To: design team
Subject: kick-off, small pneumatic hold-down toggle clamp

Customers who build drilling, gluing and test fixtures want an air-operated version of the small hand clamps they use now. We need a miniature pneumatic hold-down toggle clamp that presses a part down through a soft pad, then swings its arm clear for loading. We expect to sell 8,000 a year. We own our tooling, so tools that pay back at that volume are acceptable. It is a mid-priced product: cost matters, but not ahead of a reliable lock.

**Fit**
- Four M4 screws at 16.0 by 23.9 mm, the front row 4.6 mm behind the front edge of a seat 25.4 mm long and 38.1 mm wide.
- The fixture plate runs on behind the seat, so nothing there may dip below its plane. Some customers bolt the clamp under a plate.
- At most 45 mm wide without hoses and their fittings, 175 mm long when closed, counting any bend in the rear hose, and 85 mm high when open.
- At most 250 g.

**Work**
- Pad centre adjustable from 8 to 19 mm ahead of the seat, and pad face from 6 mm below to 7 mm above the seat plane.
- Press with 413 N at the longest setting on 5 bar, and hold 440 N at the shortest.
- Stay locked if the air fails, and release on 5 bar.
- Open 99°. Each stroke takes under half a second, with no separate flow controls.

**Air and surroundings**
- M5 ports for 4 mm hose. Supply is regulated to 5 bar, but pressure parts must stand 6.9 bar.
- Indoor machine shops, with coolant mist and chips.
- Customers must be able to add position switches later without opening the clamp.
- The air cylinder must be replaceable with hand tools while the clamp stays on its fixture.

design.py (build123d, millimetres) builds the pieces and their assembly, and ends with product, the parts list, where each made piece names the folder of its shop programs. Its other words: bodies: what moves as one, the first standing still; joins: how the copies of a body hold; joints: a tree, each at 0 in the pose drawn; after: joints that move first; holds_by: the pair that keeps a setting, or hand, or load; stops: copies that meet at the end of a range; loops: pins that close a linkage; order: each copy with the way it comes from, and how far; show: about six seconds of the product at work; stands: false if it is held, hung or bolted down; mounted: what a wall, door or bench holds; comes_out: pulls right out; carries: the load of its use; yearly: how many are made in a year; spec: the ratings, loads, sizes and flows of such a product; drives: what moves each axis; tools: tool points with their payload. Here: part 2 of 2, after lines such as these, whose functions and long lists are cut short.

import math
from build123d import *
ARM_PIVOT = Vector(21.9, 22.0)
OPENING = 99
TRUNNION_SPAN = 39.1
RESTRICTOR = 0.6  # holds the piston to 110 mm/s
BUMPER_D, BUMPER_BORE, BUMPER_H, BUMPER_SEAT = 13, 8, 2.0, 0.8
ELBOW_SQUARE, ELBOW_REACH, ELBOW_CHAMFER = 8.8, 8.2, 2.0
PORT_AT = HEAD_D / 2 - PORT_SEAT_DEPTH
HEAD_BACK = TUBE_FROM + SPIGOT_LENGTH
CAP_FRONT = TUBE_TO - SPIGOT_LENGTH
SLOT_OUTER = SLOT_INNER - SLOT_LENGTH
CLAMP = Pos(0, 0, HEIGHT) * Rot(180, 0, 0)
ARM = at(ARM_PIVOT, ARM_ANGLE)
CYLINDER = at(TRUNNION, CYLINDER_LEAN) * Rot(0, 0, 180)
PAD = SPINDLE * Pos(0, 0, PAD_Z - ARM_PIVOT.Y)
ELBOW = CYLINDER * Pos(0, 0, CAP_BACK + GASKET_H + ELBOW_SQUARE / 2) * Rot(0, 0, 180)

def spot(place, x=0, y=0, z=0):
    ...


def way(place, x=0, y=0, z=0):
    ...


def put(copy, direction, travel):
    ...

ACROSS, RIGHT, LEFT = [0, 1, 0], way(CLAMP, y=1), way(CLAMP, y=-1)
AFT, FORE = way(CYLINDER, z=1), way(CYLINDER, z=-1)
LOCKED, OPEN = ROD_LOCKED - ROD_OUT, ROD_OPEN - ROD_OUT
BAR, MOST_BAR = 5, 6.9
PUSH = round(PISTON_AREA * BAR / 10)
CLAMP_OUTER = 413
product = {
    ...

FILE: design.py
    "order": [
        {"group": "arm", "steps": [
            {"put": ["Arm right-1"]},
            put("Arm left-1", LEFT, 10),
            put("Link-1", way(ARM, z=1), 15),
            put("Short rivet-2", RIGHT, 15)]},
        {"group": "linkage", "steps": [
            {"put": ["Base left-1"]},
            put("Spacer-1", RIGHT, 10),
            put("Base right-1", RIGHT, 15),
            put("@arm", way(CLAMP, z=1), 15),
            put("Short rivet-1", RIGHT, 25),
            put("Lever cheek-2", LEFT, 20),
            put("Lever cheek-1", RIGHT, 20),
            put("Long rivet-1", RIGHT, 25)]},
        {"group": "piston", "steps": [
            {"put": ["Piston-1"]},
            put("Magnet ring-1", AFT, 15),
            put("Piston seal-1", FORE, 10),
            put("Piston seal-2", AFT, 10)]},
        {"group": "cap", "steps": [
            {"put": ["Rear cap-1"]},
            put("O-ring-2", FORE, 10),
            put("Bumper-2", FORE, 10)]},
        {"group": "cylinder", "steps": [
            {"put": ["Front head-1"]},
            put("Rod seal-1", FORE, 10),
            put("Rod bush-1", FORE, 10),
            put("O-ring-1", AFT, 10),
            put("Bumper-1", AFT, 10),
            put("Rod-1", FORE, 55),  # thread first, from the seal's heel: eye and flats never reach the lip
            put("@piston", AFT, 15),
            put("Tube-1", AFT, 60),
            put("@cap", AFT, 15)]},
        {"group": "spindle", "steps": [
            {"put": ["Spindle-1"]},
            put("Pad-1", way(ARM, z=-1), 10),  # not pushed on, but pressed and cured round the head in its mould
            put("Jam nut-1", way(ARM, z=1), 20),
            put("Flanged washer-1", way(ARM, z=1), 20)]},
        {"group": "elbow", "steps": [
            {"put": ["Elbow stud-1"]},
            put("Elbow gasket-2", FORE, 20),
            put("Elbow body-1", FORE, 20),
            put("Elbow gasket-1", FORE, 10)]},
        {"put": ["Bracket-1"]},
        put("@linkage", way(CLAMP, z=1), 40),
        put("Trunnion bushing-1", LEFT, 5),
        put("Trunnion bushing-2", RIGHT, 5),
        put("@cylinder", AFT, 50),
        put("Trunnion stud-1", RIGHT, 20),
        put("Trunnion stud-2", LEFT, 20),
        put("Rod pin-1", LEFT, 30),
        put("Lock nut-1", RIGHT, 15),
        put("@spindle", way(ARM, z=-1), 20),
        put("Flanged washer-2", way(ARM, z=1), 10),
        put("Jam nut-2", way(ARM, z=1), 10),
        put("@elbow", AFT, 10),
    ],
    "show": [
        {"move": {"piston": LOCKED}, "seconds": 0.8},
        {"move": {"piston": OPEN}, "seconds": 1.4},
        {"move": {"piston": LOCKED}, "seconds": 1.4},
        {"move": {"piston": OPEN}, "seconds": 1.2},
        {"move": {"piston": 0}, "seconds": 1.2},
    ],
    "stands": False,
    "mounted": ["Bracket-1"],  # by the user's four M4 screws, through feet and bracket
    "carries": [{"on": ["Pad-1"], "newtons": CLAMP_OUTER, "way": way(ARM, z=1)}],
    "spec": {
        "grams": 202,
        "size": [None, TRUNNION_SPAN, None],
        "mates": [["Front head-1", "M5"], ["Rear cap-1", "M5"], ["Elbow body-1", "M5"]],
        # Pad, arm, cheeks and pins give under load, which lets the toggle pass dead centre.
        "work": [{"drive": "piston", "by": "fluid", "out": "arm", "travel": OPENING, "newtons": round(CLAMP_OUTER * (ARM_PIVOT.X - SLOT_OUTER)), "rated": PUSH}],
        "loads": [{"on": "Pad-1", "newtons": CLAMP_OUTER, "way": way(ARM, z=1), "at": spot(PAD)}, {"in": "Tube-1", "bar": MOST_BAR}],
        "flows": [
            {"of": "air", "bar": BAR, "in": spot(ELBOW, y=ELBOW_REACH - 1), "out": spot(CYLINDER, z=CAP_FRONT - 3), "bore": RESTRICTOR},
            {"of": "air", "bar": BAR, "in": spot(CYLINDER, x=PORT_AT - 1), "out": spot(CYLINDER, x=BUMPER_D / 2, z=HEAD_BACK + 3), "bore": 0.4}],
    },
}
